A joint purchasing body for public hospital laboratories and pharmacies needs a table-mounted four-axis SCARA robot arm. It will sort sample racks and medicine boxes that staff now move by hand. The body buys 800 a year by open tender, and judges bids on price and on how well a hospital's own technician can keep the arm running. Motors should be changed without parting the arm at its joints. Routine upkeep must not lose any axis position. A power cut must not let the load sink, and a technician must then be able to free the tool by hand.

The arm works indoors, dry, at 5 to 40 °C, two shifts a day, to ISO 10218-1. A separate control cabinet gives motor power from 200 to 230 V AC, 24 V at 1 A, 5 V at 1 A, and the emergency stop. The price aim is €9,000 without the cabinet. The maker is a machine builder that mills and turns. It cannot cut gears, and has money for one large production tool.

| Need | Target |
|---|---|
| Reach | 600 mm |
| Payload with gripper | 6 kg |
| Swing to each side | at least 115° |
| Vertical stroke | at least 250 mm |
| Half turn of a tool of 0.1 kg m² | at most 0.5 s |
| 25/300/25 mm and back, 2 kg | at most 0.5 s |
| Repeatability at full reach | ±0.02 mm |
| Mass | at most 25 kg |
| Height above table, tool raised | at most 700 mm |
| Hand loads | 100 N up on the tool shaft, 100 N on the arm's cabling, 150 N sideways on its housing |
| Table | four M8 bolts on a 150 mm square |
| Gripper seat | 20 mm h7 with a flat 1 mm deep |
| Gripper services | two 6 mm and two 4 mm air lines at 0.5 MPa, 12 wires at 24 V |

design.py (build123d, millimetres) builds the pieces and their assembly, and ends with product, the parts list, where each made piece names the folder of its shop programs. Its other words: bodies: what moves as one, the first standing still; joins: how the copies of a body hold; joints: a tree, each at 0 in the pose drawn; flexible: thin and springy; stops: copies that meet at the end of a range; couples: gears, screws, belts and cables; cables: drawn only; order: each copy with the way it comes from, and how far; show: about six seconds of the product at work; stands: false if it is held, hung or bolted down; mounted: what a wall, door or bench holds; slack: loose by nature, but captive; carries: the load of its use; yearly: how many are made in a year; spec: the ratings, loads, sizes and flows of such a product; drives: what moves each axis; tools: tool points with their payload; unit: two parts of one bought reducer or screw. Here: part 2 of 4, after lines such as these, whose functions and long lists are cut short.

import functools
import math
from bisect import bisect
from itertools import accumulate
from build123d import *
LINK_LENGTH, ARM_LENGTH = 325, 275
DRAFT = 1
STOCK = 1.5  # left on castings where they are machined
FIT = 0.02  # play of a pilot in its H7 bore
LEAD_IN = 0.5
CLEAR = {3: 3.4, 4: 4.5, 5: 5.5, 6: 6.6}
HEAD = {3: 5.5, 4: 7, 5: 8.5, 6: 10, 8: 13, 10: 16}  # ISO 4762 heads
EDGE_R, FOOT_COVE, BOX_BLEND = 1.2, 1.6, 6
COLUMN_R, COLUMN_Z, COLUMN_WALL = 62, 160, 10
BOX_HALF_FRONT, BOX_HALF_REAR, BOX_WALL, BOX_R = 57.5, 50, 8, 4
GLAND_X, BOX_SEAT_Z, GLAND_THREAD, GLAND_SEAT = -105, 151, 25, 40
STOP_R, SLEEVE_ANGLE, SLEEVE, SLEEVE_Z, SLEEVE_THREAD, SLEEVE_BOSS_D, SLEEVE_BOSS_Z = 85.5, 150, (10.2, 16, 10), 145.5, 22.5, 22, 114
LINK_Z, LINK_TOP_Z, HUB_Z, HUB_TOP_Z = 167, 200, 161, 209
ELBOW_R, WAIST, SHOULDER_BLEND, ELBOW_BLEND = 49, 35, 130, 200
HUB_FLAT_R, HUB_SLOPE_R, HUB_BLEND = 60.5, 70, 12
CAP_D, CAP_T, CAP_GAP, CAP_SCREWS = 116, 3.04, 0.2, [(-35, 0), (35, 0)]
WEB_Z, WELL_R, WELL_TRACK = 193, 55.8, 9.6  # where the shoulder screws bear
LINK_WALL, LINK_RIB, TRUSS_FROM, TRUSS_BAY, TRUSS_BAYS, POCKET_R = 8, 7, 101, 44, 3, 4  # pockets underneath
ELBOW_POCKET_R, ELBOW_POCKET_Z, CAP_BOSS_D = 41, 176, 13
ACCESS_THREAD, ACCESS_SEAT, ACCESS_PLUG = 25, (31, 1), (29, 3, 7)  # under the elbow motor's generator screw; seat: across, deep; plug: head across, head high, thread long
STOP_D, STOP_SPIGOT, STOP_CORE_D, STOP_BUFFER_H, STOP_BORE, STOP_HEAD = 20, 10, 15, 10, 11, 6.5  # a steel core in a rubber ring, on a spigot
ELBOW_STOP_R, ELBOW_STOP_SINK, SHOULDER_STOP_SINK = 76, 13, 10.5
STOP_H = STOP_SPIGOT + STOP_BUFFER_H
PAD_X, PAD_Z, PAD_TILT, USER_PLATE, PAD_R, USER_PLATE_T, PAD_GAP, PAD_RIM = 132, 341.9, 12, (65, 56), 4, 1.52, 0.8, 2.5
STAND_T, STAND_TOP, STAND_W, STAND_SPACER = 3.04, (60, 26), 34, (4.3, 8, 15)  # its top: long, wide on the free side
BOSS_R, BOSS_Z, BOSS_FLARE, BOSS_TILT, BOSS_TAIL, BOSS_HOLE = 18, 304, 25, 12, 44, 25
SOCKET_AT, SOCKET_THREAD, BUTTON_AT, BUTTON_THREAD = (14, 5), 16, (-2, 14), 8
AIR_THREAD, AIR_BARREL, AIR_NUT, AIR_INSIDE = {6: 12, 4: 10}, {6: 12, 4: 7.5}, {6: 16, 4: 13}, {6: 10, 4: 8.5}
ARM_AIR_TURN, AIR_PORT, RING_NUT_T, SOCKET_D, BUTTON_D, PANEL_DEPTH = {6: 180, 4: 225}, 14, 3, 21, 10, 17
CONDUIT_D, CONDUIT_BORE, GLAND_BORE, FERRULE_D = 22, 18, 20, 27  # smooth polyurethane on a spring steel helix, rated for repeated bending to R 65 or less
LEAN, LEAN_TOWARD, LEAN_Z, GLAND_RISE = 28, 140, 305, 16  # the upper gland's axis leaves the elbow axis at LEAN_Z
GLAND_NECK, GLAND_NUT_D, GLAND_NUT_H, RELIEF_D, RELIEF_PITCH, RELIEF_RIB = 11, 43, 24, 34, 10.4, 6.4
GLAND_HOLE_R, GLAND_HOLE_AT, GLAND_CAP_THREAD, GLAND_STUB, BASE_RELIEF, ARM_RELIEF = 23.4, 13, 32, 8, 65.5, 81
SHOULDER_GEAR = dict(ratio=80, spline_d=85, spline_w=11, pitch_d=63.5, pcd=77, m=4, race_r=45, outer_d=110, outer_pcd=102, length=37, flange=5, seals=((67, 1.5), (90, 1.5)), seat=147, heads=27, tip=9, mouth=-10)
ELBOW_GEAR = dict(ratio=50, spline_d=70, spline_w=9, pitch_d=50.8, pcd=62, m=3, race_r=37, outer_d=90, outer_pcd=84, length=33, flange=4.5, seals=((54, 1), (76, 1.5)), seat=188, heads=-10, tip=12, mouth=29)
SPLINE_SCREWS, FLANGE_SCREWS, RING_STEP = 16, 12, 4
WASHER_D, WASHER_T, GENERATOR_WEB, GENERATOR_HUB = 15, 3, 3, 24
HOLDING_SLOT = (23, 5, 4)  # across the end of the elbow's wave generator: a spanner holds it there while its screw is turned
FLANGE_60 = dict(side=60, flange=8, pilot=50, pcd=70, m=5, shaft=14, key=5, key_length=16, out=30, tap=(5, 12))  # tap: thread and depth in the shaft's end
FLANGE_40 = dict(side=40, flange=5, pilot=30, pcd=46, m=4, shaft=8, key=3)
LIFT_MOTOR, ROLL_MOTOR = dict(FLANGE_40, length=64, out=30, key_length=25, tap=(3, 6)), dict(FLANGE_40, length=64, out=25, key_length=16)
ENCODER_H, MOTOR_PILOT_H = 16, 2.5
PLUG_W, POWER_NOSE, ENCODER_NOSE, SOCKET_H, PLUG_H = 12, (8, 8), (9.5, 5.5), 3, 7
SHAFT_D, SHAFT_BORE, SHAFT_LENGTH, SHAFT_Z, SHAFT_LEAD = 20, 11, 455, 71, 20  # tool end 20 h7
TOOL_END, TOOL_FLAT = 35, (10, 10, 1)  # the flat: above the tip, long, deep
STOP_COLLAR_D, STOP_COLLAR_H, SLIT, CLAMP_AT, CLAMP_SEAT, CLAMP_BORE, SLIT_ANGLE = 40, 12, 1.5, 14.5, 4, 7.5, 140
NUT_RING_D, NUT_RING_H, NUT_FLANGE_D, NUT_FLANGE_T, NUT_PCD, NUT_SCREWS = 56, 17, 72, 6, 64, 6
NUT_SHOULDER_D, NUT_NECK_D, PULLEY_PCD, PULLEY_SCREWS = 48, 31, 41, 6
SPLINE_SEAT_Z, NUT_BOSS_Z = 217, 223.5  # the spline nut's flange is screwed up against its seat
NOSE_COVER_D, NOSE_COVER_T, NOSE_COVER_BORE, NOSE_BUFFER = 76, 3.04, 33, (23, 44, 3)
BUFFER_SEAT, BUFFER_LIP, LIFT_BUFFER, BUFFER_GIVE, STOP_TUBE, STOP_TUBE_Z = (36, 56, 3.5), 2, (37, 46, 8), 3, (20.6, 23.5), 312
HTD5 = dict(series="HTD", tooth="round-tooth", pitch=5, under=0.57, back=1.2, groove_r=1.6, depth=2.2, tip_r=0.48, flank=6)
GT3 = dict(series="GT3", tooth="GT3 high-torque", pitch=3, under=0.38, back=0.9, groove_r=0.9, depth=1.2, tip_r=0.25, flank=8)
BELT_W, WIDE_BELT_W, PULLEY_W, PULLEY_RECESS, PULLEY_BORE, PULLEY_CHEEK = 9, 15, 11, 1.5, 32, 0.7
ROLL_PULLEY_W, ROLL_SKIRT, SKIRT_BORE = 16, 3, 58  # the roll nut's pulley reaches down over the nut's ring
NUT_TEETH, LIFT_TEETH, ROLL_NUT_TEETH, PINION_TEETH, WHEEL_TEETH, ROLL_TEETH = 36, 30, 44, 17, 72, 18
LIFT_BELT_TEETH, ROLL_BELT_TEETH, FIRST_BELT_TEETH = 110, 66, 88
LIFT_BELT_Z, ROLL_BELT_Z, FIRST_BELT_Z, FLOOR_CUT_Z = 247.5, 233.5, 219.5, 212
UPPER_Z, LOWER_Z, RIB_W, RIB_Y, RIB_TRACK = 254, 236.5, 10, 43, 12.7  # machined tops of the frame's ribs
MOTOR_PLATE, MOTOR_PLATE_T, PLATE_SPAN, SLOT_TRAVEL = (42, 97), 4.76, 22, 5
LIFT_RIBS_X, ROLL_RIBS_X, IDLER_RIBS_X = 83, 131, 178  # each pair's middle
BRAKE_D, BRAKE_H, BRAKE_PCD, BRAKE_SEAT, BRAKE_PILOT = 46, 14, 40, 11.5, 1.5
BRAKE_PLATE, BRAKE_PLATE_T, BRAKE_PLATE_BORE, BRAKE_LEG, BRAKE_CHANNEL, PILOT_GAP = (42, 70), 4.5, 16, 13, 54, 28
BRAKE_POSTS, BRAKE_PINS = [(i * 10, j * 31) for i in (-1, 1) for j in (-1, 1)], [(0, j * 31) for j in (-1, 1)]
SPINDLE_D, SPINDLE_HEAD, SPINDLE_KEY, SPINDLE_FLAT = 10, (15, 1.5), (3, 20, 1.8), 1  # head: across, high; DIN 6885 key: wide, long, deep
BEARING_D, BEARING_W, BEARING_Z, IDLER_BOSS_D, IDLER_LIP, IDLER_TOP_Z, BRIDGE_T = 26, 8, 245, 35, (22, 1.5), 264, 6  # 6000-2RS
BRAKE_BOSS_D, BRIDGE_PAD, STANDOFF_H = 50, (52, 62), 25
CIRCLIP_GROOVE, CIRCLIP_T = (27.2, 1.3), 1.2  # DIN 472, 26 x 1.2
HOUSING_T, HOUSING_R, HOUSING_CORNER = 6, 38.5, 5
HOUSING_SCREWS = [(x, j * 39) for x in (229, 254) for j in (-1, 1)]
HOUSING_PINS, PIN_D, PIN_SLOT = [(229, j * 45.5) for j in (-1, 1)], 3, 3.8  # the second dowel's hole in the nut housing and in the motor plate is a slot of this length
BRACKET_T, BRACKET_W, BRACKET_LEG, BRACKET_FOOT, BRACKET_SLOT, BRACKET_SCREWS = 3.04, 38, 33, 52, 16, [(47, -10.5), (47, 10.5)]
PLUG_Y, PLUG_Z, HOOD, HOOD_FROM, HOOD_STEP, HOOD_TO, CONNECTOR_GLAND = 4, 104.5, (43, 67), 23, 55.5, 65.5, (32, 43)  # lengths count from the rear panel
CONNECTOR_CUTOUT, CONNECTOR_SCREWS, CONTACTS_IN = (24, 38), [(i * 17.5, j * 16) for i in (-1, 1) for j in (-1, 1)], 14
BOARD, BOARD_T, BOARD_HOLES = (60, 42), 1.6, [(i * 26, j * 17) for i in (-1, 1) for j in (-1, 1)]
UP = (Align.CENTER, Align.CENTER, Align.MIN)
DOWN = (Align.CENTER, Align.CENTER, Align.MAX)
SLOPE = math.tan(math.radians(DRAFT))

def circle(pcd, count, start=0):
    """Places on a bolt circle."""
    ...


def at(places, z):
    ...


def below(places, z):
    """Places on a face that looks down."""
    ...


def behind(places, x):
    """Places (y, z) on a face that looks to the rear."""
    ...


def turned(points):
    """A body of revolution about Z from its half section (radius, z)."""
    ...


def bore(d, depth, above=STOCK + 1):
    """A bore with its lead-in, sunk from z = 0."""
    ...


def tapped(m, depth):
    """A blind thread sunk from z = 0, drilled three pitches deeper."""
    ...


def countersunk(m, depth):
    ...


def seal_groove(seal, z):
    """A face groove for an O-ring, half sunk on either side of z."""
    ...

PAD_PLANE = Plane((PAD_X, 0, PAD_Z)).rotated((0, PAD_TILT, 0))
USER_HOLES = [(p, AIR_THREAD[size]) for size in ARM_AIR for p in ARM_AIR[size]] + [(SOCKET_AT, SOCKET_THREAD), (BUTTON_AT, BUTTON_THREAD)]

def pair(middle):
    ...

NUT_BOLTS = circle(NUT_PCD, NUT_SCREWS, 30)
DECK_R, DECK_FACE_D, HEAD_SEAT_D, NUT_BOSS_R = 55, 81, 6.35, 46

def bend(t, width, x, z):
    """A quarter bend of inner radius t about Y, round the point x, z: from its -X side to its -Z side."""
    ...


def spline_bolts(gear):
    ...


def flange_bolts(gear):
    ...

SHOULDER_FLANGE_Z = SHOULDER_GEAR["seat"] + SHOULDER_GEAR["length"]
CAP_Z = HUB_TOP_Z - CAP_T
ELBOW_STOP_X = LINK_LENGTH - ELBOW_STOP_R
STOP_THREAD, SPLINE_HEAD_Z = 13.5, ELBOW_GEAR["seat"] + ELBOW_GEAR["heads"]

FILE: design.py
def link_plan():
    """Two round ends, blended into a waist."""
    runs = [math.sqrt((r + blend) ** 2 - (WAIST + blend) ** 2) for r, blend in ((COLUMN_R, SHOULDER_BLEND), (ELBOW_R, ELBOW_BLEND))]
    hub = Vector(runs[0], WAIST + SHOULDER_BLEND).normalized() * COLUMN_R
    elbow = Vector(LINK_LENGTH, 0) + Vector(-runs[1], WAIST + ELBOW_BLEND).normalized() * ELBOW_R
    flip = lambda p: Vector(p.X, -p.Y)
    with BuildSketch() as plan:
        Polygon((0, 0), flip(hub), (runs[0], -WAIST), (LINK_LENGTH - runs[1], -WAIST), flip(elbow), (LINK_LENGTH, 0), elbow, (LINK_LENGTH - runs[1], WAIST), (runs[0], WAIST), hub, align=None)
        for x, blend in ((runs[0], SHOULDER_BLEND), (LINK_LENGTH - runs[1], ELBOW_BLEND)):
            with Locations((x, WAIST + blend), (x, -WAIST - blend)):
                Circle(blend, mode=Mode.SUBTRACT)
        Circle(COLUMN_R)
        with Locations((LINK_LENGTH, 0)):
            Circle(ELBOW_R)
    return plan.sketch


def link_pockets():
    """The bays of the truss under the link"""
    half, end = WAIST - LINK_WALL, TRUSS_FROM + TRUSS_BAY * TRUSS_BAYS
    nodes = [(TRUSS_FROM + k * TRUSS_BAY, half * (-1) ** k) for k in range(TRUSS_BAYS + 1)]
    with BuildSketch() as bays:
        with Locations(((TRUSS_FROM + end) / 2, 0)):
            Rectangle(end - TRUSS_FROM, 2 * half)
        for a, b in zip(nodes, nodes[1:]):
            SlotCenterPoint((Vector(a) + Vector(b)) / 2, b, LINK_RIB, mode=Mode.SUBTRACT)
        for side in (-1, 1):
            Polygon(*[(ELBOW_STOP_X + x, side * y) for x, y in ((2, half), (18, 4), (28, 4), (36, half + 3))][::side], align=None)
        fillet(bays.vertices(), POCKET_R)
    return bays.sketch


def link_hollows():
    """What the cores leave free under the link: the truss, the pocket under the elbow, the shoulder's bore as cast"""
    gear_r = SHOULDER_GEAR["outer_d"] / 2 - STOCK
    with BuildPart() as hollows:
        with BuildSketch(Plane.XY.offset(LINK_Z)):
            add(link_pockets())
        extrude(amount=LINK_TOP_Z - LINK_WALL - LINK_Z, taper=2 * DRAFT)
        with Locations((LINK_LENGTH, 0, LINK_Z)):
            Cone(ELBOW_POCKET_R, ELBOW_POCKET_R - 1, ELBOW_POCKET_Z - LINK_Z, align=UP)
        with Locations((0, 0, HUB_Z - STOCK)):
            Cone(gear_r, gear_r - 1, SHOULDER_FLANGE_Z - HUB_Z, align=UP)
        fillet([edge for face in hollows.faces() if face.normal_at().Z > 0.99 and face.center().X > COLUMN_R for edge in face.edges()], POCKET_R / 2 + 0.5)
    return hollows.part


def link_casting(stock=0):
    """The link as cast, parted at its underside; with stock under the hub and on the elbow's face."""
    with BuildPart() as link:
        with BuildSketch(Plane.XY.offset(LINK_Z)) as plan:
            add(link_plan())
        extrude(amount=HUB_TOP_Z - LINK_Z, taper=DRAFT)
        with BuildSketch(Plane.XZ) as relief:  # leaves the hub standing
            Polygon((HUB_FLAT_R, HUB_TOP_Z), (HUB_SLOPE_R, LINK_TOP_Z), (2 * LINK_LENGTH, LINK_TOP_Z), (2 * LINK_LENGTH, HUB_TOP_Z), align=None)
            fillet(relief.vertices().sort_by(Axis.X)[1], HUB_BLEND)
        revolve(axis=Axis.Z, mode=Mode.SUBTRACT)
        flanks = [f for f in link.faces() if abs(f.normal_at().Z) < 2 * SLOPE]
        fillet([e for f in flanks for e in f.edges() if min((e @ t).Z for t in (0, 1)) > LINK_TOP_Z - 0.01], EDGE_R)
        with Locations((0, 0, HUB_Z - stock)):
            Cone(COLUMN_R - 0.3, COLUMN_R - 0.1, LINK_Z - HUB_Z + stock, align=UP)
        if stock:
            with Locations((LINK_LENGTH, 0, LINK_TOP_Z)):
                Cone(ELBOW_R - 2, ELBOW_R - 2.2, stock, align=UP)
        add(link_hollows(), mode=Mode.SUBTRACT)
        # The elbow's seat as cast, and the well under the cap
        spline_r, well_r = ELBOW_GEAR["spline_d"] / 2 - STOCK, WELL_R - STOCK
        with Locations((LINK_LENGTH, 0, ELBOW_GEAR["seat"] + STOCK)):
            Cone(spline_r - 0.6, spline_r, LINK_TOP_Z - ELBOW_GEAR["seat"], align=UP, mode=Mode.SUBTRACT)
        with Locations((0, 0, WEB_Z + STOCK)):
            Cone(well_r - 0.6, well_r, HUB_TOP_Z - WEB_Z, align=UP, mode=Mode.SUBTRACT)
            with Locations(CAP_SCREWS):
                Cone(CAP_BOSS_D / 2 + 0.5, CAP_BOSS_D / 2, CAP_Z - WEB_Z, align=UP)
    return link.part


def make_link():
    with BuildPart() as link:
        add(link_casting())
        # Shoulder
        with Locations(below([(0, 0)], HUB_Z)):
            add(bore(SHOULDER_GEAR["outer_d"], SHOULDER_FLANGE_Z - HUB_Z), mode=Mode.SUBTRACT)
        with Locations((0, 0, CAP_Z)):
            Cylinder(CAP_D / 2 + CAP_GAP, CAP_T, align=UP, mode=Mode.SUBTRACT)
            with Locations(CAP_SCREWS):
                add(tapped(3, 8), mode=Mode.SUBTRACT)
        with BuildSketch(Plane.XY.offset(WEB_Z)):
            Circle(WELL_R)
            Circle(WELL_R - WELL_TRACK, mode=Mode.SUBTRACT)
        extrude(amount=CAP_Z - WEB_Z, mode=Mode.SUBTRACT)
        with Locations(at(flange_bolts(SHOULDER_GEAR), SHOULDER_FLANGE_Z)):
            Cylinder(CLEAR[4] / 2, WEB_Z - SHOULDER_FLANGE_Z, align=UP, mode=Mode.SUBTRACT)
        # Elbow
        with Locations((LINK_LENGTH, 0, 0)):
            with Locations((0, 0, LINK_TOP_Z)):
                add(bore(ELBOW_GEAR["spline_d"], LINK_TOP_Z - ELBOW_GEAR["seat"]), mode=Mode.SUBTRACT)
            with Locations(below(spline_bolts(ELBOW_GEAR), ELBOW_POCKET_Z)):
                Cylinder(HEAD_SEAT_D / 2, SPLINE_HEAD_Z - ELBOW_POCKET_Z, align=DOWN, mode=Mode.SUBTRACT)
                Cylinder(CLEAR[3] / 2, ELBOW_GEAR["seat"] - ELBOW_POCKET_Z, align=DOWN, mode=Mode.SUBTRACT)
            with Locations((0, 0, ELBOW_POCKET_Z)):
                Cylinder(ACCESS_SEAT[0] / 2, ACCESS_SEAT[1], align=UP, mode=Mode.SUBTRACT)
                Cylinder(ACCESS_THREAD / 2, ELBOW_GEAR["seat"] - ELBOW_POCKET_Z, align=UP, mode=Mode.SUBTRACT)  # M25 x 1.5
        # Seats of the two stops, H7
        for place, sink in ((SHOULDER_STOP_PLACE, SHOULDER_STOP_SINK), (ELBOW_STOP_PLACE, ELBOW_STOP_SINK)):
            with Locations(place):
                add(tapped(6, STOP_THREAD), mode=Mode.SUBTRACT)
                with Locations((0, 0, sink)):
                    add(bore(STOP_D, sink), mode=Mode.SUBTRACT)
    return link.part


SHOULDER_STOP_PLACE = below([(STOP_R, 0)], LINK_Z + SHOULDER_STOP_SINK)[0]
ELBOW_STOP_PLACE = Pos(ELBOW_STOP_X, 0, LINK_TOP_Z - ELBOW_STOP_SINK)


def make_shoulder_cap():
    with BuildPart() as cap:
        Cylinder(CAP_D / 2, CAP_T, align=UP)
        with Locations(at(CAP_SCREWS, CAP_T)):
            add(countersunk(3, CAP_T), mode=Mode.SUBTRACT)
    return cap.part


def make_stop():
    """The spigot takes the blow, and the screw only keeps it in"""
    r, core, c = (STOP_D - FIT) / 2, STOP_CORE_D / 2, LEAD_IN
    with BuildPart() as stop:
        with BuildSketch(Plane.XZ):
            Polygon((0, 0), (r - c, 0), (r, c), (r, STOP_SPIGOT), (core, STOP_SPIGOT), (core, STOP_H - c), (core - c, STOP_H), (0, STOP_H), align=None)
        revolve(axis=Axis.Z)
        with Locations((0, 0, STOP_H)):
            CounterBoreHole(CLEAR[6] / 2, STOP_BORE / 2, STOP_HEAD)
    return stop.part


def make_stop_buffer():
    """90 Shore A, bonded on the stop's core."""
    return make_tube(STOP_CORE_D + 2 * FIT, STOP_D - FIT, STOP_BUFFER_H)


# ---- Belts and pulleys

def pitch_r(teeth, form):
    return teeth * form["pitch"] / (2 * math.pi)


class Belt:
    """A toothed belt from a pulley at the origin to one on +X, which has a groove at the angle turn."""

    def __init__(self, form, first, second, teeth, turn, width=BELT_W):
        self.form, self.teeth, self.width, self.r1, self.r2 = form, teeth, width, pitch_r(first, form), pitch_r(second, form)
        self.length = teeth * form["pitch"]
        self.span = self.length / 3
        for _ in range(20):
            self.slant = math.asin((self.r1 - self.r2) / self.span)
            self.span = (self.length - self.r1 * (math.pi + 2 * self.slant) - self.r2 * (math.pi - 2 * self.slant)) / (2 * math.cos(self.slant))
        self.run = self.span * math.cos(self.slant)
        self.first_tooth = (self.run + self.r2 * (math.pi / 2 - self.slant - math.radians(turn))) % form["pitch"]
        self.turn = math.degrees(math.pi / 2 - self.slant + (form["pitch"] - self.first_tooth) / self.r1) % (360 / first)  # of the first pulley

    def point(self, s, out):
        """The point s along the pitch line, and out from it."""
        s, wrap = s % self.length, self.r2 * (math.pi - 2 * self.slant)
        top = math.pi / 2 - self.slant
        if s < self.run:
            centre, r, angle, along = 0, self.r1, top, s
        elif s < self.run + wrap:
            centre, r, angle, along = self.span, self.r2, top - (s - self.run) / self.r2, 0
        elif s < 2 * self.run + wrap:
            centre, r, angle, along = self.span, self.r2, -top, s - self.run - wrap
        else:
            centre, r, angle, along = 0, self.r1, -top - (s - 2 * self.run - wrap) / self.r1, 0
        return (centre + (r + out) * math.cos(angle) + along * math.sin(angle), (r + out) * math.sin(angle) - along * math.cos(angle))


LIFT_BELT = Belt(HTD5, LIFT_TEETH, NUT_TEETH, LIFT_BELT_TEETH, 0)
ROLL_BELT = Belt(HTD5, PINION_TEETH, ROLL_NUT_TEETH, ROLL_BELT_TEETH, 0, WIDE_BELT_W)  # pulls 257 N at the roll's peak torque, and is allowed 268
FIRST_BELT = Belt(GT3, ROLL_TEETH, WHEEL_TEETH, FIRST_BELT_TEETH, ROLL_BELT.turn)
LIFT_X, IDLER_X = ARM_LENGTH - LIFT_BELT.span, ARM_LENGTH - ROLL_BELT.span
ROLL_X = IDLER_X - FIRST_BELT.span
FLOOR_CUTS = [(IDLER_X, 73), (ROLL_X, 30)]  # x, across
LIFT_RATIO, ROLL_RATIO = NUT_TEETH / LIFT_TEETH, ROLL_NUT_TEETH / PINION_TEETH * WHEEL_TEETH / ROLL_TEETH
SMALL_TORQUE, OVERLOAD, LIFT_EFFICIENCY, ROLL_EFFICIENCY = 0.32, 3, 0.87, 0.9  # N m of a 100 W motor
LIFT_FORCE, ROLL_TORQUE = round(SMALL_TORQUE * LIFT_RATIO * LIFT_EFFICIENCY * 2000 * math.pi / SHAFT_LEAD), round(SMALL_TORQUE * ROLL_RATIO * ROLL_EFFICIENCY, 1)


def make_belt(belt):
    form, wrap = belt.form, belt.r2 * (math.pi - 2 * belt.slant)
    half, land = form["groove_r"] - 0.2, 0.06 - form["under"]
    teeth = [belt.first_tooth + k * form["pitch"] for k in range(belt.teeth)]
    back = [belt.point(s, form["back"]) for s in (0, belt.run, belt.run + wrap / 2, belt.run + wrap, 2 * belt.run + wrap, belt.run + (belt.length + wrap) / 2)]
    outline = Wire([Edge.make_line(*back[:2]), Edge.make_three_point_arc(*back[1:4]), Edge.make_line(*back[3:5]), Edge.make_three_point_arc(*back[4:], back[0])])
    toothed = Wire([edge for s in teeth for edge in (Edge.make_three_point_arc(belt.point(s - half, land), belt.point(s, land + 0.25 - form["depth"]), belt.point(s + half, land)),
                                                       Edge.make_line(belt.point(s + half, land), belt.point(s + form["pitch"] - half, land)))])
    with BuildPart() as part:
        extrude(Face(outline, [toothed]).moved(Pos(0, 0, -belt.width / 2)), amount=belt.width, dir=(0, 0, 1))
    return part.part


def toothed(teeth, form):
    """A pulley's section: grooves with a round root, open flanks and rounded tips."""
    tip, r, flank = pitch_r(teeth, form) - form["under"], form["groove_r"], math.radians(form["flank"])
    with BuildSketch() as groove:
        with BuildLine():
            low = Vector(-r * math.sin(flank), r * math.cos(flank))
            high = low + Vector(math.cos(flank), math.sin(flank)) * r
            ThreePointArc(low, (-r, 0), (low.X, -low.Y))
            Polyline((low.X, -low.Y), (high.X, -high.Y), high, low)
        make_face()
    with BuildSketch() as section:
        Circle(tip)
        with PolarLocations(tip - form["depth"] + r, teeth):
            add(groove.sketch, mode=Mode.SUBTRACT)
        fillet([v for v in section.vertices() if math.hypot(v.X, v.Y) > tip - 0.001], form["tip_r"])
    return section.sketch


NUT_PULLEY_BOLTS = circle(PULLEY_PCD, PULLEY_SCREWS)
PULLEY_GRIP = 6.2  # under its screws' heads


def pulley_on_nut(teeth, width, skirt=0):
    """HTD 5M; its recess sits on the nut's shoulder."""
    with BuildPart() as pulley:
        extrude(toothed(teeth, HTD5), amount=width)
        Cylinder(PULLEY_BORE / 2, width, align=UP, mode=Mode.SUBTRACT)
        if skirt:
            Cylinder(SKIRT_BORE / 2, skirt, align=UP, mode=Mode.SUBTRACT)
        with Locations(below([(0, 0)], skirt)):
            add(bore(NUT_SHOULDER_D, PULLEY_RECESS), mode=Mode.SUBTRACT)
        with Locations(at(NUT_PULLEY_BOLTS, width)):
            CounterBoreHole(CLEAR[3] / 2, HEAD_SEAT_D / 2, width - skirt - PULLEY_RECESS - PULLEY_GRIP)
    return pulley.part


def make_nut_pulley():
    return pulley_on_nut(NUT_TEETH, PULLEY_W)


def make_roll_nut_pulley():
    return pulley_on_nut(ROLL_NUT_TEETH, ROLL_PULLEY_W, ROLL_SKIRT)


def keyed_pulley(belt, teeth, shaft, cheeks=True, hub=None, set_screw=None):
    """A bought pulley, its teeth centred on z = 0, with a 3 mm keyway on +X; hub: across, up to z; set_screw: thread, z. The one without cheeks is recessed for the spindle's head."""
    tip, face = pitch_r(teeth, belt.form) - belt.form["under"], belt.width + 1
    with BuildPart() as pulley:
        extrude(toothed(teeth, belt.form), amount=face / 2, both=True)
        if cheeks:
            with Locations(*[(0, 0, side * (face + PULLEY_CHEEK) / 2) for side in (-1, 1)]):
                Cylinder(tip + 2.3, PULLEY_CHEEK)
        else:
            with Locations((0, 0, -face / 2)):
                Cylinder(SPINDLE_HEAD[0] / 2 + 0.5, SPINDLE_HEAD[1], align=UP, mode=Mode.SUBTRACT)
        if hub:
            with Locations((0, 0, face / 2)):
                Cylinder(hub[0] / 2, hub[1] - face / 2, align=UP)
        Cylinder(shaft / 2, 4 * PULLEY_W, mode=Mode.SUBTRACT)
        Box(shaft / 2 + 1.4, 3, 4 * PULLEY_W, align=(Align.MIN, Align.CENTER, Align.CENTER), mode=Mode.SUBTRACT)
        if set_screw:
            with Locations(Location((0, 0, set_screw[1]), (0, -90, 0))):
                Cylinder(set_screw[0] / 2, 2 * tip, align=UP, mode=Mode.SUBTRACT)
    return pulley.part


PINION_FOOT = ROLL_BELT_Z - (WIDE_BELT_W + 1) / 2 - PULLEY_CHEEK
SPINDLE_Z = FIRST_BELT_Z - (BELT_W + 1) / 2 + SPINDLE_HEAD[1]
ROLL_BRAKE_HUB = 9  # long; it is clamped on the bearings' inner rings
SPINDLE_LENGTH = BEARING_Z + 2 * BEARING_W + ROLL_BRAKE_HUB - 0.5 - SPINDLE_Z
KEY_AT, SPINDLE_THREAD, ROLL_HUB, SET_SCREW_AT = 11.5, 12, (16, 12.5), 9


def make_spindle():
    """Carries the roll drive's two middle pulleys, and the roll brake's hub on a flat"""
    r, c = (SPINDLE_D - 0.01) / 2, LEAD_IN
    with BuildPart() as spindle:
        with BuildSketch(Plane.XZ):
            Polygon((0, -SPINDLE_HEAD[1]), (SPINDLE_HEAD[0] / 2, -SPINDLE_HEAD[1]), (SPINDLE_HEAD[0] / 2, 0), (r, 0), (r, SPINDLE_LENGTH - c), (r - c, SPINDLE_LENGTH), (0, SPINDLE_LENGTH), align=None)
        revolve(axis=Axis.Z)
        with BuildSketch(Plane.YZ.offset(SPINDLE_D / 2 - SPINDLE_KEY[2])):
            with Locations((0, KEY_AT)):
                SlotOverall(SPINDLE_KEY[1], SPINDLE_KEY[0], rotation=90)
        extrude(amount=SPINDLE_KEY[0], mode=Mode.SUBTRACT)
        with Locations((0, 0, SPINDLE_LENGTH)):
            add(tapped(5, SPINDLE_THREAD), mode=Mode.SUBTRACT)
            with Locations((SPINDLE_D / 2 - SPINDLE_FLAT, 0)):
                Box(SPINDLE_D, SPINDLE_D, ROLL_BRAKE_HUB, align=(Align.MIN, Align.CENTER, Align.MAX), mode=Mode.SUBTRACT)
    return spindle.part


PLATE_SLOTS = pair(0)
SMALL_MOTOR_BOLTS = circle(FLANGE_40["pcd"], 4, 45)


def dowel_slot(dowels):
    """For the second of two dowels: it points at the first, and only keeps the piece from turning"""
    with BuildSketch() as slot:
        with Locations(dowels[1]):
            SlotOverall(PIN_SLOT, PIN_D + FIT, rotation=90)
    return slot.sketch


def motor_plate_plan():
    with BuildSketch() as plan:
        RectangleRounded(*MOTOR_PLATE, 3)
        with Locations(PLATE_SLOTS):
            SlotCenterToCenter(SLOT_TRAVEL, CLEAR[4], mode=Mode.SUBTRACT)
    return plan.sketch


def make_motor_plate():
    """Slides in its slots to tighten a belt; lift and roll take the same plate"""
    with BuildPart() as plate:
        extrude(motor_plate_plan(), amount=MOTOR_PLATE_T)
        with Locations((0, 0, MOTOR_PLATE_T)):
            add(bore(FLANGE_40["pilot"], MOTOR_PLATE_T), mode=Mode.SUBTRACT)
        for places, d in ((SMALL_MOTOR_BOLTS, FLANGE_40["m"]), (BRAKE_POSTS, CLEAR[3]), (BRAKE_PINS[:1], PIN_D + FIT)):
            with Locations(places):
                Cylinder(d / 2, MOTOR_PLATE_T, align=UP, mode=Mode.SUBTRACT)
        extrude(dowel_slot(BRAKE_PINS), amount=MOTOR_PLATE_T, mode=Mode.SUBTRACT)
    return plate.part


BRAKE_BOLTS = circle(BRAKE_PCD, 3, 90)
BRAKE_FACE, LEG_THREAD, BRAKE_THREAD = BRAKE_LEG + BRAKE_PLATE_T, 9, 6


def make_brake_plate():
    """A yoke over the lift motor's pulley, dowelled to the motor's plate at z = 0; it centres the brake in a pilot"""
    top = BRAKE_FACE + BRAKE_PILOT
    with BuildPart() as yoke:
        with BuildSketch():
            RectangleRounded(*BRAKE_PLATE, 3)
            Circle(BRAKE_PLATE_BORE / 2, mode=Mode.SUBTRACT)
            with Locations(BRAKE_PINS):
                Circle((PIN_D - FIT) / 2, mode=Mode.SUBTRACT)
            with Locations(BRAKE_BOLTS):
                Circle(1.5, mode=Mode.SUBTRACT)
        extrude(amount=top)
        Box(BRAKE_PLATE[0], BRAKE_CHANNEL, BRAKE_LEG, align=UP, mode=Mode.SUBTRACT)
        with Locations((0, 0, top)):
            add(bore(BRAKE_D, BRAKE_PILOT), mode=Mode.SUBTRACT)
            Box(BRAKE_PLATE[0], PILOT_GAP, BRAKE_PILOT, align=DOWN, mode=Mode.SUBTRACT)
        with Locations(below(BRAKE_POSTS, 0)):
            add(tapped(3, LEG_THREAD), mode=Mode.SUBTRACT)
    return yoke.part


BRIDGE_X = IDLER_RIBS_X - round(IDLER_X)
BRIDGE_SLOTS = pair(BRIDGE_X)
BRIDGE_POSTS = [(y, x) for x, y in BOARD_HOLES]
IDLER_FLOOR, IDLER_TOP = BEARING_Z - UPPER_Z, IDLER_TOP_Z - UPPER_Z


def bridge_plan():
    with BuildSketch() as plan:
        with Locations((BRIDGE_X, 0)):
            RectangleRounded(*MOTOR_PLATE, 3)
        RectangleRounded(*BRIDGE_PAD, 4)
        fillet([plan.vertices().sort_by_distance((BRIDGE_X + MOTOR_PLATE[0] / 2, j * BRIDGE_PAD[1] / 2))[0] for j in (-1, 1)], 11)
    return plan.sketch


def make_idler_housing():
    """Holds the spindle's two bearings and centres the roll brake over them; it slides to tighten the roll belt"""
    with BuildPart() as housing:
        extrude(bridge_plan(), amount=BRIDGE_T)
        Cylinder(BRAKE_BOSS_D / 2, IDLER_TOP + BRAKE_PILOT, align=UP)
        with Locations((0, 0, IDLER_FLOOR - IDLER_LIP[1])):
            Cylinder(IDLER_BOSS_D / 2, IDLER_TOP - IDLER_FLOOR, align=UP)
            Cylinder(IDLER_LIP[0] / 2, IDLER_LIP[1], align=UP, mode=Mode.SUBTRACT)
        with Locations((0, 0, IDLER_TOP + BRAKE_PILOT)):
            add(bore(BRAKE_D, BRAKE_PILOT), mode=Mode.SUBTRACT)
        with Locations((0, 0, IDLER_TOP)):
            add(bore(BEARING_D, IDLER_TOP - IDLER_FLOOR), mode=Mode.SUBTRACT)
            with Locations(BRAKE_BOLTS):
                add(tapped(3, BRAKE_THREAD), mode=Mode.SUBTRACT)
        with Locations((0, 0, IDLER_FLOOR + 2 * BEARING_W)):
            Cylinder(CIRCLIP_GROOVE[0] / 2, CIRCLIP_GROOVE[1], align=UP, mode=Mode.SUBTRACT)
        with BuildSketch():
            with Locations(BRIDGE_SLOTS):
                SlotCenterToCenter(SLOT_TRAVEL, CLEAR[4])
            with Locations(BRIDGE_POSTS):
                Circle(1.5)
        extrude(amount=BRIDGE_T, mode=Mode.SUBTRACT)
    return housing.part


HOUSING_BOLTS, HOUSING_DOWELS = ([(x - ARM_LENGTH, y) for x, y in places] for places in (HOUSING_SCREWS, HOUSING_PINS))


def housing_plan():
    rear, middle = HOUSING_BOLTS[0][0], HOUSING_BOLTS[-1][0]
    with BuildSketch() as plan:
        with BuildLine():
            side = [(rear - 7, 0), (rear - 7, MOTOR_PLATE[1] / 2 + 0.5), (rear + 6, MOTOR_PLATE[1] / 2 + 0.5), (middle + 4, RIB_Y + 1), circle(2 * HOUSING_R, 1, 75)[0]]
            Polyline(*[(x, -y) for x, y in side[:0:-1]], *side[1:])
            ThreePointArc(side[-1], (HOUSING_R, 0), (side[-1][0], -side[-1][1]))
        make_face()
        fillet(plan.vertices().group_by(Axis.X)[0], HOUSING_CORNER)
    return plan.sketch


def make_nut_housing():
    """Carries the screw nut above the two pulleys"""
    with BuildPart() as housing:
        extrude(housing_plan(), amount=HOUSING_T)
        with Locations((0, 0, HOUSING_T)):
            add(bore(NUT_RING_D, HOUSING_T), mode=Mode.SUBTRACT)
        for places, d in ((NUT_BOLTS, 4), (HOUSING_BOLTS, CLEAR[4]), (HOUSING_DOWELS[:1], PIN_D + FIT)):
            with Locations(places):
                Cylinder(d / 2, HOUSING_T, align=UP, mode=Mode.SUBTRACT)
        extrude(dowel_slot(HOUSING_DOWELS), amount=HOUSING_T, mode=Mode.SUBTRACT)
    return housing.part


def make_nose_cover():
    """Closes the nose under the spline nut, and backs the buffer of the lift's upper stop"""
    with BuildPart() as cover:
        with BuildSketch():
            Circle(NOSE_COVER_D / 2)
            Circle(NOSE_COVER_BORE / 2, mode=Mode.SUBTRACT)
            with Locations(NUT_BOLTS):
                Circle(CLEAR[4] / 2, mode=Mode.SUBTRACT)
        extrude(amount=NOSE_COVER_T)
    return cover.part


def make_nose_buffer():
    """80 Shore A"""
    return make_tube(*NOSE_BUFFER)


NUT_BODY, NUT_TAIL_D, NUT_THREAD = 18.5, 34, 8
SCREW_NUT_LENGTH, SPLINE_NUT_LENGTH, SPLINE_TAIL, NUT_NEST = 36.5, 50, 21.5, 8  # the spline nut's neck reaches into the screw nut

ROLL_FACE_Z, LIFT_FACE_Z = ROLL_BELT_Z - ROLL_PULLEY_W / 2 + ROLL_SKIRT + PULLEY_RECESS, LIFT_BELT_Z + PULLEY_W / 2 - PULLEY_RECESS
NOSE_COVER_Z = SPLINE_SEAT_Z - NUT_FLANGE_T - NOSE_COVER_T
RING_CROWN_D, RING_TOP_Z = NUT_RING_D - 2, UPPER_Z + NUT_RING_H
TUBE_FOOT_Z = RING_TOP_Z + BUFFER_SEAT[2] + LIFT_BUFFER[2]
BELL_BORE, BELL_DEPTH, BELL_T = NUT_TAIL_D + 1, LIFT_FACE_Z + SCREW_NUT_LENGTH + BUFFER_GIVE - TUBE_FOOT_Z, 3
BELL_TOP_D = LIFT_BUFFER[1] - 2 * (BELL_DEPTH + BELL_T - 2) * math.tan(math.radians(BOSS_FLARE))


def make_buffer_seat():
    """Caps the screw nut's ring, whose top is z = 0"""
    with BuildPart() as seat:
        with Locations((0, 0, -BUFFER_LIP)):
            Cylinder(BUFFER_SEAT[1] / 2, BUFFER_LIP + BUFFER_SEAT[2], align=UP)
        chamfer(seat.edges().group_by(Axis.Z)[-1], 1.5)
        Cylinder(RING_CROWN_D / 2 + FIT, BUFFER_LIP, align=DOWN, mode=Mode.SUBTRACT)
        Cylinder(BUFFER_SEAT[0] / 2, BUFFER_SEAT[2], align=UP, mode=Mode.SUBTRACT)
    return seat.part


def make_lift_buffer():
    """80 Shore A"""
    return make_tube(*LIFT_BUFFER)


def make_stop_tube():
    """Takes the upper collar squarely, and keeps it off the cover's tilted boss, through which its neck stands"""
    foot, inner, neck, top, shoulder = LIFT_BUFFER[1] / 2, STOP_TUBE[0] / 2, STOP_TUBE[1] / 2, STOP_TUBE_Z - TUBE_FOOT_Z, BELL_DEPTH + BELL_T
    with BuildPart() as tube:
        with BuildSketch(Plane.XZ):
            Polygon((BELL_BORE / 2, 0), (foot, 0), (foot, 2), (BELL_TOP_D / 2, shoulder), (neck, shoulder), (neck, top - 0.3), (neck - 0.3, top), (inner, top), (inner, BELL_DEPTH), (BELL_BORE / 2, BELL_DEPTH), align=None)
        revolve(axis=Axis.Z)
    return tube.part


def make_collar():
    """Slit on +X; its screw comes in from -Y."""
    with BuildPart() as collar:
        Cylinder(STOP_COLLAR_D / 2, STOP_COLLAR_H, align=UP)
        Cylinder(SHAFT_D / 2, STOP_COLLAR_H, align=UP, mode=Mode.SUBTRACT)
        chamfer(collar.edges().filter_by(GeomType.CIRCLE), LEAD_IN)
        Box(STOP_COLLAR_D, SLIT, STOP_COLLAR_H, align=(Align.MIN, Align.CENTER, Align.MIN), mode=Mode.SUBTRACT)
        with Locations(CLAMP_PLACE):
            Cylinder(CLAMP_BORE / 2, STOP_COLLAR_D, align=UP, mode=Mode.SUBTRACT)
            Cylinder(CLEAR[4] / 2, CLAMP_SEAT, align=DOWN, mode=Mode.SUBTRACT)
            Cylinder(2, STOP_COLLAR_D, align=DOWN, mode=Mode.SUBTRACT)
    return collar.part


CLAMP_PLACE = Location((CLAMP_AT, -CLAMP_SEAT, STOP_COLLAR_H / 2), (90, 0, 0))


def make_user_plate():
    with BuildPart() as plate:
        with BuildSketch():
            RectangleRounded(*USER_PLATE, PAD_R)
            for place, d in USER_HOLES:
                with Locations(place):
                    Circle(d / 2 + 0.1, mode=Mode.SUBTRACT)
        extrude(amount=USER_PLATE_T)
    return plate.part


STAND_Z, STAND_Y = LOWER_Z + MOTOR_PLATE_T + STAND_SPACER[2], USER_PLATE[1] / 2  # under its foot; the outside of its leg
STAND_BOLTS = pair(ROLL_RIBS_X)[1::2]
STAND_KNEES = [tuple(PAD_PLANE.from_local_coords((i * STAND_W / 2, 0, -2 * STAND_T)))[::2] for i in (1, -1)]  # where the leg meets the upper bend: x, z


def stand_top():
    with BuildSketch() as top:
        with Locations((0, STAND_Y - 2 * STAND_T)):
            RectangleRounded(STAND_TOP[0], STAND_TOP[1] + STAND_Y - 2 * STAND_T, 3, align=(Align.CENTER, Align.MAX))
        for place, d in USER_HOLES:
            with Locations(place):
                Circle(d / 2 + 0.1, mode=Mode.SUBTRACT)
    return top.sketch


def stand_foot():
    with BuildSketch() as foot:
        with Locations((ROLL_RIBS_X, STAND_Y + STAND_T)):
            Rectangle(STAND_W, MOTOR_PLATE[1] / 2 - STAND_Y - STAND_T, align=(Align.CENTER, Align.MIN))
        fillet(foot.vertices().group_by(Axis.Y)[-1], 3)
        with Locations(STAND_BOLTS):
            Circle(CLEAR[4] / 2, mode=Mode.SUBTRACT)
    return foot.sketch


def make_user_stand():
    """Carries the user plate from the frame, on one leg, so that a hand reaches the fittings from the other side"""
    t = STAND_T
    with BuildPart() as stand:
        with BuildSketch(PAD_PLANE):
            add(stand_top())
        extrude(amount=-t)
        with Locations(PAD_PLANE.location * Location((0, STAND_Y - 2 * t, -2 * t)) * Rot(0, 0, 90) * Rot(0, 180, 0)):
            add(bend(t, STAND_W, 0, 0))
        with BuildSketch(Plane.XZ.offset(-STAND_Y)):
            Polygon(*[(ROLL_RIBS_X + i * STAND_W / 2, STAND_Z + 2 * t) for i in (-1, 1)], *STAND_KNEES, align=None)
        extrude(amount=t)
        with Locations(Location((ROLL_RIBS_X, STAND_Y + t, STAND_Z + 2 * t), 90)):
            add(bend(t, STAND_W, 0, 0))
        with BuildSketch(Plane.XY.offset(STAND_Z)):
            add(stand_foot())
        extrude(amount=t)
    return stand.part


GLAND_PLANE = Plane(Pos(0, 0, LEAN_Z - UPPER_Z) * Rot(0, LEAN, 0) * Pos(0, 0, GLAND_RISE))  # the bracket's top face


def make_conduit_bracket():
    """Stands behind the elbow motor and carries the leaning gland; the finished harness comes in through its slot"""
    t, half = BRACKET_T, BRACKET_W / 2
    top = lambda x, drop=0: (x, GLAND_PLANE.origin.Z - (x - GLAND_PLANE.origin.X) * math.tan(math.radians(LEAN)) - drop / math.cos(math.radians(LEAN)))
    ends = [GLAND_PLANE.from_local_coords((0, 0, -drop)) for drop in (0, t)]
    with BuildPart() as bracket:
        with BuildSketch(Plane.XZ) as side:
            corners = [(BRACKET_FOOT, 0), (BRACKET_FOOT, t), (BRACKET_LEG + t, t), top(BRACKET_LEG + t), *((p.X, p.Z) for p in ends), top(BRACKET_LEG, t), (BRACKET_LEG, 0)]
            Polygon(*corners, align=None)
            for k, r in ((2, t), (3, 2 * t), (6, t), (7, 2 * t)):
                fillet(side.vertices().sort_by_distance(corners[k])[0], r)
        extrude(amount=half, both=True)
        chamfer(bracket.edges().filter_by(Axis.Z).group_by(Axis.X)[-1], 4)
        with BuildSketch(GLAND_PLANE):
            Circle(half)
        extrude(amount=-t)
        with BuildSketch(GLAND_PLANE):
            Circle(GLAND_THREAD / 2 + 0.2)
            Rectangle(BRACKET_W, BRACKET_SLOT, align=(Align.MAX, Align.CENTER))
        extrude(amount=-t, mode=Mode.SUBTRACT)
        with Locations(BRACKET_SCREWS):
            Cylinder(CLEAR[4] / 2, t, align=UP, mode=Mode.SUBTRACT)
    return bracket.part


# ---- Bought: strain wave reducers

def make_circular_spline(gear):
    inner, outer, c = gear["pitch_d"] / 2 + 0.25, (gear["spline_d"] - FIT) / 2, LEAD_IN
    with BuildPart() as spline:
        add(turned([(inner, 0), (outer - c, 0), (outer, c), (outer, gear["spline_w"]), (inner, gear["spline_w"])]))
        add(seal_groove(gear["seals"][0], 0), mode=Mode.SUBTRACT)
        with Locations(spline_bolts(gear)):
            Cylinder(CLEAR[gear["m"]] / 2, gear["spline_w"], align=UP, mode=Mode.SUBTRACT)
    return spline.part


def race(gear, gap, top):
    """The line on which the crossed rollers run, from the bottom up."""
    r, low = gear["race_r"] + gap, gear["spline_w"] + RING_STEP
    middle = (low + gear["length"] - gear["flange"]) / 2
    return [(r, low), (r, middle - 2), (r + 2, middle), (r, middle + 2), (r, top)]


def make_inner_ring(gear):
    inner, pilot, low, top = gear["pitch_d"] / 2 + 1, (gear["spline_d"] - FIT) / 2, gear["spline_w"], gear["length"] - gear["flange"] - 0.5
    with BuildPart() as ring:
        add(turned([(inner, low), (pilot, low), (pilot, low + RING_STEP), *race(gear, 0, top), (inner, top)]))
        with Locations(at(spline_bolts(gear), top)):
            if gear["heads"] > 0:
                CounterBoreHole(CLEAR[gear["m"]] / 2, HEAD[gear["m"]] / 2 + 0.25, top - gear["heads"])
            else:
                Hole(gear["m"] / 2)  # tapped: its screws come up through the link
    return ring.part


def make_outer_ring(gear):
    outer, top = (gear["outer_d"] - FIT) / 2, gear["length"] - gear["flange"]
    with BuildPart() as ring:
        add(turned([*race(gear, 0.05, top), (outer, top), (outer, gear["spline_w"] + RING_STEP)]))
        with Locations(flange_bolts(gear)):
            Cylinder(gear["m"] / 2, top, align=UP, mode=Mode.SUBTRACT)
    return ring.part


def make_flexspline(gear):
    """Drawn round and without teeth, like the wave generator in it"""
    r, outer, top, c = gear["pitch_d"] / 2, (gear["outer_d"] - FIT) / 2, gear["length"], LEAD_IN
    brim, web = top - gear["flange"], gear["pcd"] / 2
    with BuildPart() as hat:
        add(turned([(r - 0.5, 0.5), (r + 0.15, 0.5), (r + 0.15, brim), (outer, brim), (outer, top - c), (outer - c, top), (web + 2, top), (web, brim + 0.65), (r - 0.5, brim + 0.65)]))
        add(seal_groove(gear["seals"][1], top), mode=Mode.SUBTRACT)
        with Locations(flange_bolts(gear)):
            Cylinder(CLEAR[gear["m"]] / 2, top, align=UP, mode=Mode.SUBTRACT)
    return hat.part


def make_wave_generator(gear):
    """The motor's shaft comes in at the hub's mouth and stops on its web."""
    tip, mouth, key = gear["tip"], gear["mouth"], FLANGE_60["key"]
    back = tip + math.copysign(GENERATOR_WEB, tip - mouth)
    between = lambda a, b: Locations((0, 0, (a + b) / 2))
    with BuildPart() as generator:
        with Locations((0, 0, 1)):
            Cylinder(gear["pitch_d"] / 2 - 0.6, gear["spline_w"] - 1.5, align=UP)
        with between(min(mouth, 1), max(mouth, back)):
            Cylinder(GENERATOR_HUB / 2, max(mouth, back) - min(mouth, 1))
        with between(mouth, tip):
            Cylinder(FLANGE_60["shaft"] / 2, abs(mouth - tip), mode=Mode.SUBTRACT)
            Box(FLANGE_60["shaft"] / 2 + 2.3, key, abs(mouth - tip), align=(Align.MIN, Align.CENTER, Align.CENTER), mode=Mode.SUBTRACT)
        with between(back, back + 3 * (back - tip)):
            Cylinder(WASHER_D / 2 + 1, 3 * GENERATOR_WEB, mode=Mode.SUBTRACT)
        if mouth > tip:
            with Locations((0, 0, 1)):
                Box(*HOLDING_SLOT, align=UP, mode=Mode.SUBTRACT)
        with between(tip, back):
            Cylinder(CLEAR[5] / 2, GENERATOR_WEB, mode=Mode.SUBTRACT)
    return generator.part


def make_o_ring(seal):
    with BuildPart() as ring:
        Torus(sum(seal) / 2, seal[1] / 2)
    return ring.part


# ---- Bought: servo motors and the brakes

def motor_section(motor, grooves=True):
    with BuildSketch() as section:
        Rectangle(motor["side"], motor["side"])
        Circle(motor["side"] * 2 / 3, mode=Mode.INTERSECT)
        with PolarLocations(motor["pcd"] / 2, 4, 45):
            if grooves:
                SlotCenterPoint((5, 0), (10, 0), HEAD[motor["m"]] + 1, mode=Mode.SUBTRACT)
            else:
                Circle(CLEAR[motor["m"]] / 2, mode=Mode.SUBTRACT)
    return section.sketch


def sockets(motor):
    """The mouths of the power socket and of the encoder's socket."""
    return behind([(0, ENCODER_H * k - motor["length"]) for k in (1.5, 0.5)], -motor["side"] / 2 - SOCKET_H)


def plug_nose(size, tight=0):
    """Square for power and oblong for an encoder, so that neither enters the other's socket; one corner is cut, so that it goes in one way only."""
    with BuildPart() as nose:
        Box(size[0] + tight, size[1] + tight, SOCKET_H + 2, align=DOWN)
        chamfer(nose.edges().filter_by(Axis.Z)[0], 2)
    return nose.part


def make_plug(nose):
    with BuildPart() as plug:
        Box(PLUG_W, PLUG_W, PLUG_H, align=UP)
        chamfer(plug.edges().group_by(Axis.Z)[-1], 1)
        add(plug_nose(nose, 2 * FIT))
    return plug.part


def make_motor_case(motor):
    body = motor["length"] - ENCODER_H
    with BuildPart() as case:
        extrude(motor_section(motor, False), amount=-motor["flange"])
        extrude(motor_section(motor), amount=-body)
        Cylinder((motor["pilot"] - FIT) / 2, MOTOR_PILOT_H, align=UP)
        chamfer(case.edges().group_by(Axis.Z)[-1], LEAD_IN)
        Cylinder(motor["shaft"] / 2 + 0.05, 2 * body, mode=Mode.SUBTRACT)
        with Locations((0, 0, -body / 2)):
            Cylinder(motor["side"] / 4 + 0.4, body - 19, mode=Mode.SUBTRACT)
        with Locations(sockets(motor)[0]):
            Box(PLUG_W, PLUG_W, SOCKET_H, align=DOWN)
            add(plug_nose(POWER_NOSE), mode=Mode.SUBTRACT)
    return case.part


def make_encoder(motor):
    with BuildPart() as encoder:
        with BuildSketch(Plane.XY.offset(-motor["length"])):
            add(motor_section(motor))
        extrude(amount=ENCODER_H)
        with Locations((0, 0, ENCODER_H - motor["length"])):
            Cylinder(motor["side"] / 3, ENCODER_H - 3, align=DOWN, mode=Mode.SUBTRACT)
        with Locations(sockets(motor)[1]):
            Box(PLUG_W, PLUG_W, SOCKET_H, align=DOWN)
            add(plug_nose(ENCODER_NOSE), mode=Mode.SUBTRACT)
    return encoder.part


def make_rotor(motor):
    """Shaft, magnets, code disc, and the key on +X."""
    body, r, key = motor["length"] - ENCODER_H, motor["shaft"] / 2, motor["key"]
    with BuildPart() as rotor:
        with Locations((0, 0, motor["out"])):
            Cylinder(r, motor["out"] + body + 4, align=DOWN)
        chamfer(rotor.edges().group_by(Axis.Z)[-1], LEAD_IN)
        with Locations((0, 0, -body / 2)):
            Cylinder(motor["side"] / 4, body - 20)
        with Locations((0, 0, -body - 4)):
            Cylinder(motor["side"] / 3 - 1, 1, align=DOWN)
        with BuildSketch(Plane.YZ):
            with Locations((0, motor["out"] - 1 - motor["key_length"] / 2)):
                SlotOverall(motor["key_length"], key, rotation=90)
        extrude(amount=r + 0.4 * key)
        if "tap" in motor:
            with Locations((0, 0, motor["out"])):
                add(tapped(*motor["tap"]), mode=Mode.SUBTRACT)
    return rotor.part


BRAKE_DISC, BRAKE_HUB, BRAKE_BORE, BRAKE_SLEEVE, BRAKE_GAP, FRICTION_PLATE = (33, 2), (14, 12.5), 17, 5, 0.1, 2
LIFT_SHAFT_END, HUB_WASHER = LIFT_MOTOR["out"] - MOTOR_PLATE_T - BRAKE_FACE, (3.2, 12, 3)  # the lift brake's hub lies between the pulley and a washer on the shaft's end


def make_brake_body():
    """Hardened friction plate at z = 0, three sleeves, armature and coil: one unit, with its air gap set by its maker; drawn released."""
    with BuildPart() as body:
        Cylinder((BRAKE_D - FIT) / 2, BRAKE_H, align=UP)
        with Locations((0, 0, FRICTION_PLATE)):
            Cylinder(BRAKE_D / 2, BRAKE_DISC[1] + 2 * BRAKE_GAP, align=UP, mode=Mode.SUBTRACT)
        with Locations(BRAKE_BOLTS):
            Cylinder(BRAKE_SLEEVE / 2, BRAKE_SEAT, align=UP)
            Cylinder(1.6, BRAKE_SEAT, align=UP, mode=Mode.SUBTRACT)
        with Locations(at(BRAKE_BOLTS, BRAKE_SEAT)):
            Cylinder(3.5, BRAKE_H, align=UP, mode=Mode.SUBTRACT)
        Cylinder(BRAKE_BORE / 2, BRAKE_H, align=UP, mode=Mode.SUBTRACT)
    return body.part


def make_brake_disc(keyed):
    """Keyed for the lift motor, or with a flat for the roll's spindle; the disc floats on its hub, and is drawn as one with it"""
    low, length = (LIFT_SHAFT_END - BRAKE_HUB[1], BRAKE_HUB[1]) if keyed else (BEARING_Z + 2 * BEARING_W - IDLER_TOP_Z, ROLL_BRAKE_HUB)
    with BuildPart() as disc:
        with Locations((0, 0, FRICTION_PLATE + BRAKE_GAP)):
            Cylinder(BRAKE_DISC[0] / 2, BRAKE_DISC[1], align=UP)
        with Locations((0, 0, low)):
            Cylinder(BRAKE_HUB[0] / 2, length, align=UP)
        with BuildSketch(Plane.XY.offset(low)):
            if keyed:
                Circle(FLANGE_40["shaft"] / 2)
                Rectangle(FLANGE_40["shaft"] / 2 + 1.4, FLANGE_40["key"], align=(Align.MIN, Align.CENTER))
            else:
                Circle(SPINDLE_D / 2)
                with Locations((SPINDLE_D / 2 - SPINDLE_FLAT + FIT, 0)):
                    Rectangle(SPINDLE_D, SPINDLE_D, align=(Align.MIN, Align.CENTER), mode=Mode.SUBTRACT)
        extrude(amount=length, mode=Mode.SUBTRACT)
    return disc.part


# ---- Bought: the ball screw spline

def make_shaft():
    """Its helical and straight ball grooves are left out"""
    r, c = SHAFT_D / 2, 1
    with BuildPart() as shaft:
        add(turned([(SHAFT_BORE / 2, 0), (r - c, 0), (r, c), (r, SHAFT_LENGTH - c), (r - c, SHAFT_LENGTH), (SHAFT_BORE / 2, SHAFT_LENGTH)]))
        with Locations((r - TOOL_FLAT[2], 0, TOOL_FLAT[0])):
            Box(r, SHAFT_D, TOOL_FLAT[1], align=(Align.MIN, Align.CENTER, Align.MIN), mode=Mode.SUBTRACT)
    return shaft.part


BALL_D, BALL_PCD, BALLS, BALL_ROWS, BALL_SPAN = 3, 49, 30, 10.5, 8  # the rows' middle lies BALL_ROWS behind the pulley's face


def ball_tracks(z):
    with BuildPart() as tracks:
        with Locations(*[(0, 0, z + side * BALL_SPAN / 2) for side in (-1, 1)]):
            Torus(BALL_PCD / 2, BALL_D / 2 + 0.02)
    return tracks.part


def make_ball_rows():
    """Two rows of balls in one cage, between a nut and its ring"""
    with BuildPart() as rows:
        add(make_tube(BALL_PCD - 0.5, BALL_PCD + 0.5, BALL_SPAN + BALL_D + 1, (Align.CENTER,) * 3))
        with Locations([(x, y, side * BALL_SPAN / 2) for x, y in circle(BALL_PCD, BALLS, 180 / BALLS) for side in (-1, 1)]):
            Sphere(BALL_D / 2)
    return rows.part


def make_nut_ring(low, rows):
    """Outer ring of a nut's bearing; z = 0 is the seat of its flange"""
    inner, r, top, c = BALL_PCD / 2 + 0.5, (NUT_RING_D - FIT) / 2, low + NUT_RING_H, LEAD_IN
    crown_points = [(RING_CROWN_D / 2, NUT_FLANGE_T), (RING_CROWN_D / 2, top)] if top > NUT_FLANGE_T else []
    with BuildPart() as ring:
        add(turned([(inner, low), (r - c, low), (r, low + c), (r, 0), (NUT_FLANGE_D / 2, 0), (NUT_FLANGE_D / 2, NUT_FLANGE_T), *crown_points, (inner, top)]))
        add(ball_tracks(rows), mode=Mode.SUBTRACT)
        with Locations(NUT_BOLTS):
            Cylinder(CLEAR[4] / 2, NUT_FLANGE_T, align=UP, mode=Mode.SUBTRACT)
    return ring.part


def make_nut(screw):
    with BuildPart() as nut:
        Cylinder((NUT_SHOULDER_D - FIT) / 2, NUT_BODY, align=DOWN)
        if screw:
            Cylinder(NUT_TAIL_D / 2, SCREW_NUT_LENGTH, align=DOWN)
            Cylinder(PULLEY_BORE / 2, NUT_NEST, align=DOWN, mode=Mode.SUBTRACT)
        else:
            with Locations((0, 0, -SPLINE_TAIL)):
                Cylinder(NUT_NECK_D / 2, SPLINE_NUT_LENGTH, align=UP)
        Cylinder(SHAFT_D / 2 + 0.02, 2 * SPLINE_NUT_LENGTH, mode=Mode.SUBTRACT)
        add(ball_tracks(-BALL_ROWS), mode=Mode.SUBTRACT)
        with Locations(NUT_PULLEY_BOLTS):
            add(tapped(3, NUT_THREAD), mode=Mode.SUBTRACT)
    return nut.part


# ---- Bought: fittings, connectors, cells

def hexagon(across, low, high):
    with BuildPart() as part:
        with BuildSketch(Plane.XY.offset(low)):
            RegularPolygon(across / 2, 6, major_radius=False, rotation=30)
        extrude(amount=high - low)
    return part.part


GLAND_TOP, LOCK_NUT_H, FERRULE_PLAY = GLAND_NECK + 14, 5, 0.1
TIE_STRAP, TIE_HEAD, TIE_AT, TIE_R, TIE_OFF = (3.6, 1.2), (4.6, 6.4, 6.2), 11.3, 10.3, 0.7  # the loop: below the gland's seat, radius, off the axis
TONGUE_W, TONGUE_R, TONGUE_HOOK = 9, 9.4, (0.7, 1.5)


def make_gland():
    """M25 x 1.5 below its hexagon, M32 x 1.5 above."""
    end = TIE_AT + TIE_STRAP[0] / 2
    with BuildPart() as gland:
        add(hexagon(GLAND_CAP_THREAD + 1, 0, GLAND_NECK / 2))
        Cylinder(GLAND_THREAD / 2, GLAND_STUB, align=DOWN)
        Cylinder(GLAND_CAP_THREAD / 2, GLAND_TOP, align=UP)
        Cylinder(GLAND_BORE / 2, 2 * GLAND_TOP, mode=Mode.SUBTRACT)
        with Locations((0, 0, GLAND_NECK)):
            Cylinder(FERRULE_D / 2 + FERRULE_PLAY, GLAND_TOP, align=UP, mode=Mode.SUBTRACT)
        for z, length, proud in ((0, end, 0), (-end, TONGUE_HOOK[1], TONGUE_HOOK[0])):
            with BuildSketch(Plane.XY.offset(z)):
                with Locations((TIE_OFF, 0)):
                    Circle(TIE_R + proud)
                Circle(TONGUE_R, mode=Mode.SUBTRACT)
                Rectangle(GLAND_THREAD, TONGUE_W, align=(Align.MIN, Align.CENTER), mode=Mode.INTERSECT)
            extrude(amount=-length)
    return gland.part


def make_gland_swivel():
    """Grips the conduit's end and turns in the gland, so that the conduit isn't twisted"""
    with BuildPart() as ferrule:
        Cylinder(FERRULE_D / 2, GLAND_TOP - GLAND_NECK - FERRULE_PLAY, align=UP)
        Cylinder(GLAND_BORE / 2, GLAND_TOP, align=UP, mode=Mode.SUBTRACT)
        with Locations((0, 0, 1)):
            Cylinder(CONDUIT_D / 2 + 0.05, GLAND_TOP, align=UP, mode=Mode.SUBTRACT)
    return ferrule.part


def make_gland_nut():
    lip, r = GLAND_NUT_H - 4, GLAND_NUT_D / 2
    with BuildPart() as nut:
        add(turned([(GLAND_CAP_THREAD / 2, 0), (r - 1, 0), (r, 1), (r, GLAND_NUT_H - 2), (r - 2, GLAND_NUT_H), (CONDUIT_D / 2 + 1.5, GLAND_NUT_H), (CONDUIT_D / 2 + 1.5, lip), (GLAND_CAP_THREAD / 2, lip)]))
        with PolarLocations(r + 0.6, 18):
            Cylinder(1.8, GLAND_NUT_H, align=UP, mode=Mode.SUBTRACT)
    return nut.part


def make_relief(length):
    """A ribbed rubber sleeve that bends with the conduit; z = 0 is the top of its nut."""
    inner, core, rim, foot = CONDUIT_D / 2 + 0.1, CONDUIT_D / 2 + 1.5, GLAND_CAP_THREAD / 2 - 1, GLAND_TOP - GLAND_NECK - GLAND_NUT_H
    with BuildPart() as relief:
        add(turned([(inner, foot), (rim, foot), (rim, -4), (core, -4), (core, length), (inner, length)]))
        for k in range(int((length - RELIEF_RIB) / RELIEF_PITCH) + 1):
            top = length - k * RELIEF_PITCH
            add(turned([(core, top), (RELIEF_D / 2 - 0.8, top), (RELIEF_D / 2, top - 0.8), (RELIEF_D / 2, top - RELIEF_RIB + 0.8), (RELIEF_D / 2 - 0.8, top - RELIEF_RIB), (core, top - RELIEF_RIB)]))
    return relief.part


def make_lock_nut():
    with BuildPart() as nut:
        add(hexagon(30, 0, LOCK_NUT_H))
        Cylinder(GLAND_THREAD / 2, LOCK_NUT_H, align=UP, mode=Mode.SUBTRACT)
    return nut.part


def make_access_plug():
    """Closes the way to the elbow generator's screw"""
    across, high, length = ACCESS_PLUG
    with BuildPart() as plug:
        Cylinder(across / 2, high, align=UP)
        Cylinder(ACCESS_THREAD / 2, length, align=DOWN)
        add(hexagon(10, -2, high), mode=Mode.SUBTRACT)
    return plug.part


PANEL_STACK, USER_PLUG, USER_NOSE = STAND_T + USER_PLATE_T, (14, 8), (12, 5)


def make_air_fitting(size, elbow):
    """A push-in bulkhead fitting; z = 0 is the face that bears on the panel's inside."""
    top, r, drop = PANEL_STACK + AIR_BARREL[size], size / 2 + 2.5, AIR_INSIDE[size]
    with BuildPart() as fitting:
        Cylinder(AIR_THREAD[size] / 2, top - 2.5, align=UP)
        Cylinder(r - 1.5, top, align=UP)
        with Locations((0, 0, top)):
            Cylinder(r - 0.5, 1.2, align=DOWN)  # release ring
        Cylinder(AIR_NUT[size] / 2, RING_NUT_T, align=DOWN)
        Cylinder(r + 0.3, drop + r + 0.5 if elbow else AIR_PORT, align=DOWN)
        if elbow:
            with Locations(Location((0, 0, -drop), (0, 90, 0))):
                Cylinder(r - 0.3, AIR_PORT, align=UP)
                Cylinder(size / 2 + 0.05, AIR_PORT, align=UP, mode=Mode.SUBTRACT)
        with Locations((0, 0, top)):
            Cylinder(size / 2 + 0.05, top + (drop + size / 2 + 0.5 if elbow else AIR_PORT), align=DOWN, mode=Mode.SUBTRACT)
    return fitting.part


def make_ring_nut(thread, d):
    with BuildPart() as nut:
        Cylinder(d / 2, RING_NUT_T, align=UP)
        chamfer(nut.edges().group_by(Axis.Z)[-1], LEAD_IN)
        Cylinder(thread / 2, RING_NUT_T, align=UP, mode=Mode.SUBTRACT)
    return nut.part


def make_user_socket():
    with BuildPart() as socket:
        Cylinder(SOCKET_D / 2, 4.5, align=UP)
        chamfer(socket.edges().group_by(Axis.Z)[-1], 1)
        Cylinder(SOCKET_THREAD / 2, PANEL_DEPTH, align=DOWN)
        with Locations((0, 0, 3.5)):
            Cylinder(SOCKET_THREAD / 2 - 1, 1, align=UP, mode=Mode.SUBTRACT)
            with Locations([(0, 0), *circle(5.4, 6), *circle(10.6, 12, 15)]):
                Cylinder(0.45, 5, align=DOWN, mode=Mode.SUBTRACT)
        with Locations((0, 0, -PANEL_DEPTH)):
            Cylinder(USER_NOSE[0] / 2, USER_NOSE[1], align=UP, mode=Mode.SUBTRACT)
    return socket.part


def make_user_plug():
    """Ends the user cable behind the socket"""
    with BuildPart() as plug:
        Cylinder(USER_PLUG[0] / 2, USER_PLUG[1], align=DOWN)
        chamfer(plug.edges().group_by(Axis.Z)[0], 1)
        Cylinder(USER_NOSE[0] / 2 + FIT, USER_NOSE[1], align=UP)
    return plug.part


def make_button():
    """Frees the brakes"""
    with BuildPart() as button:
        Cylinder(BUTTON_D / 2, 0.8, align=UP)
        Cylinder(BUTTON_THREAD / 2 - 1.2, 1.1, align=UP)
        Cylinder(BUTTON_THREAD / 2, PANEL_DEPTH, align=DOWN)
    return button.part


# The main connector stands on the rear panel's outer face, x up the robot.
CONNECTOR_TAPS, CONNECTOR_THREAD = [(z, y) for y, z in CONNECTOR_SCREWS], 8


def make_connector_housing():
    with BuildPart() as housing:
        with BuildSketch():
            RectangleRounded(HOOD[1], HOOD[0], BOX_R)
            Rectangle(CONNECTOR_CUTOUT[1] - 2, CONNECTOR_CUTOUT[0] - 2, mode=Mode.SUBTRACT)
        extrude(amount=HOOD_FROM)
        with Locations(below(CONNECTOR_TAPS, 0)):
            add(tapped(3, CONNECTOR_THREAD), mode=Mode.SUBTRACT)
    return housing.part
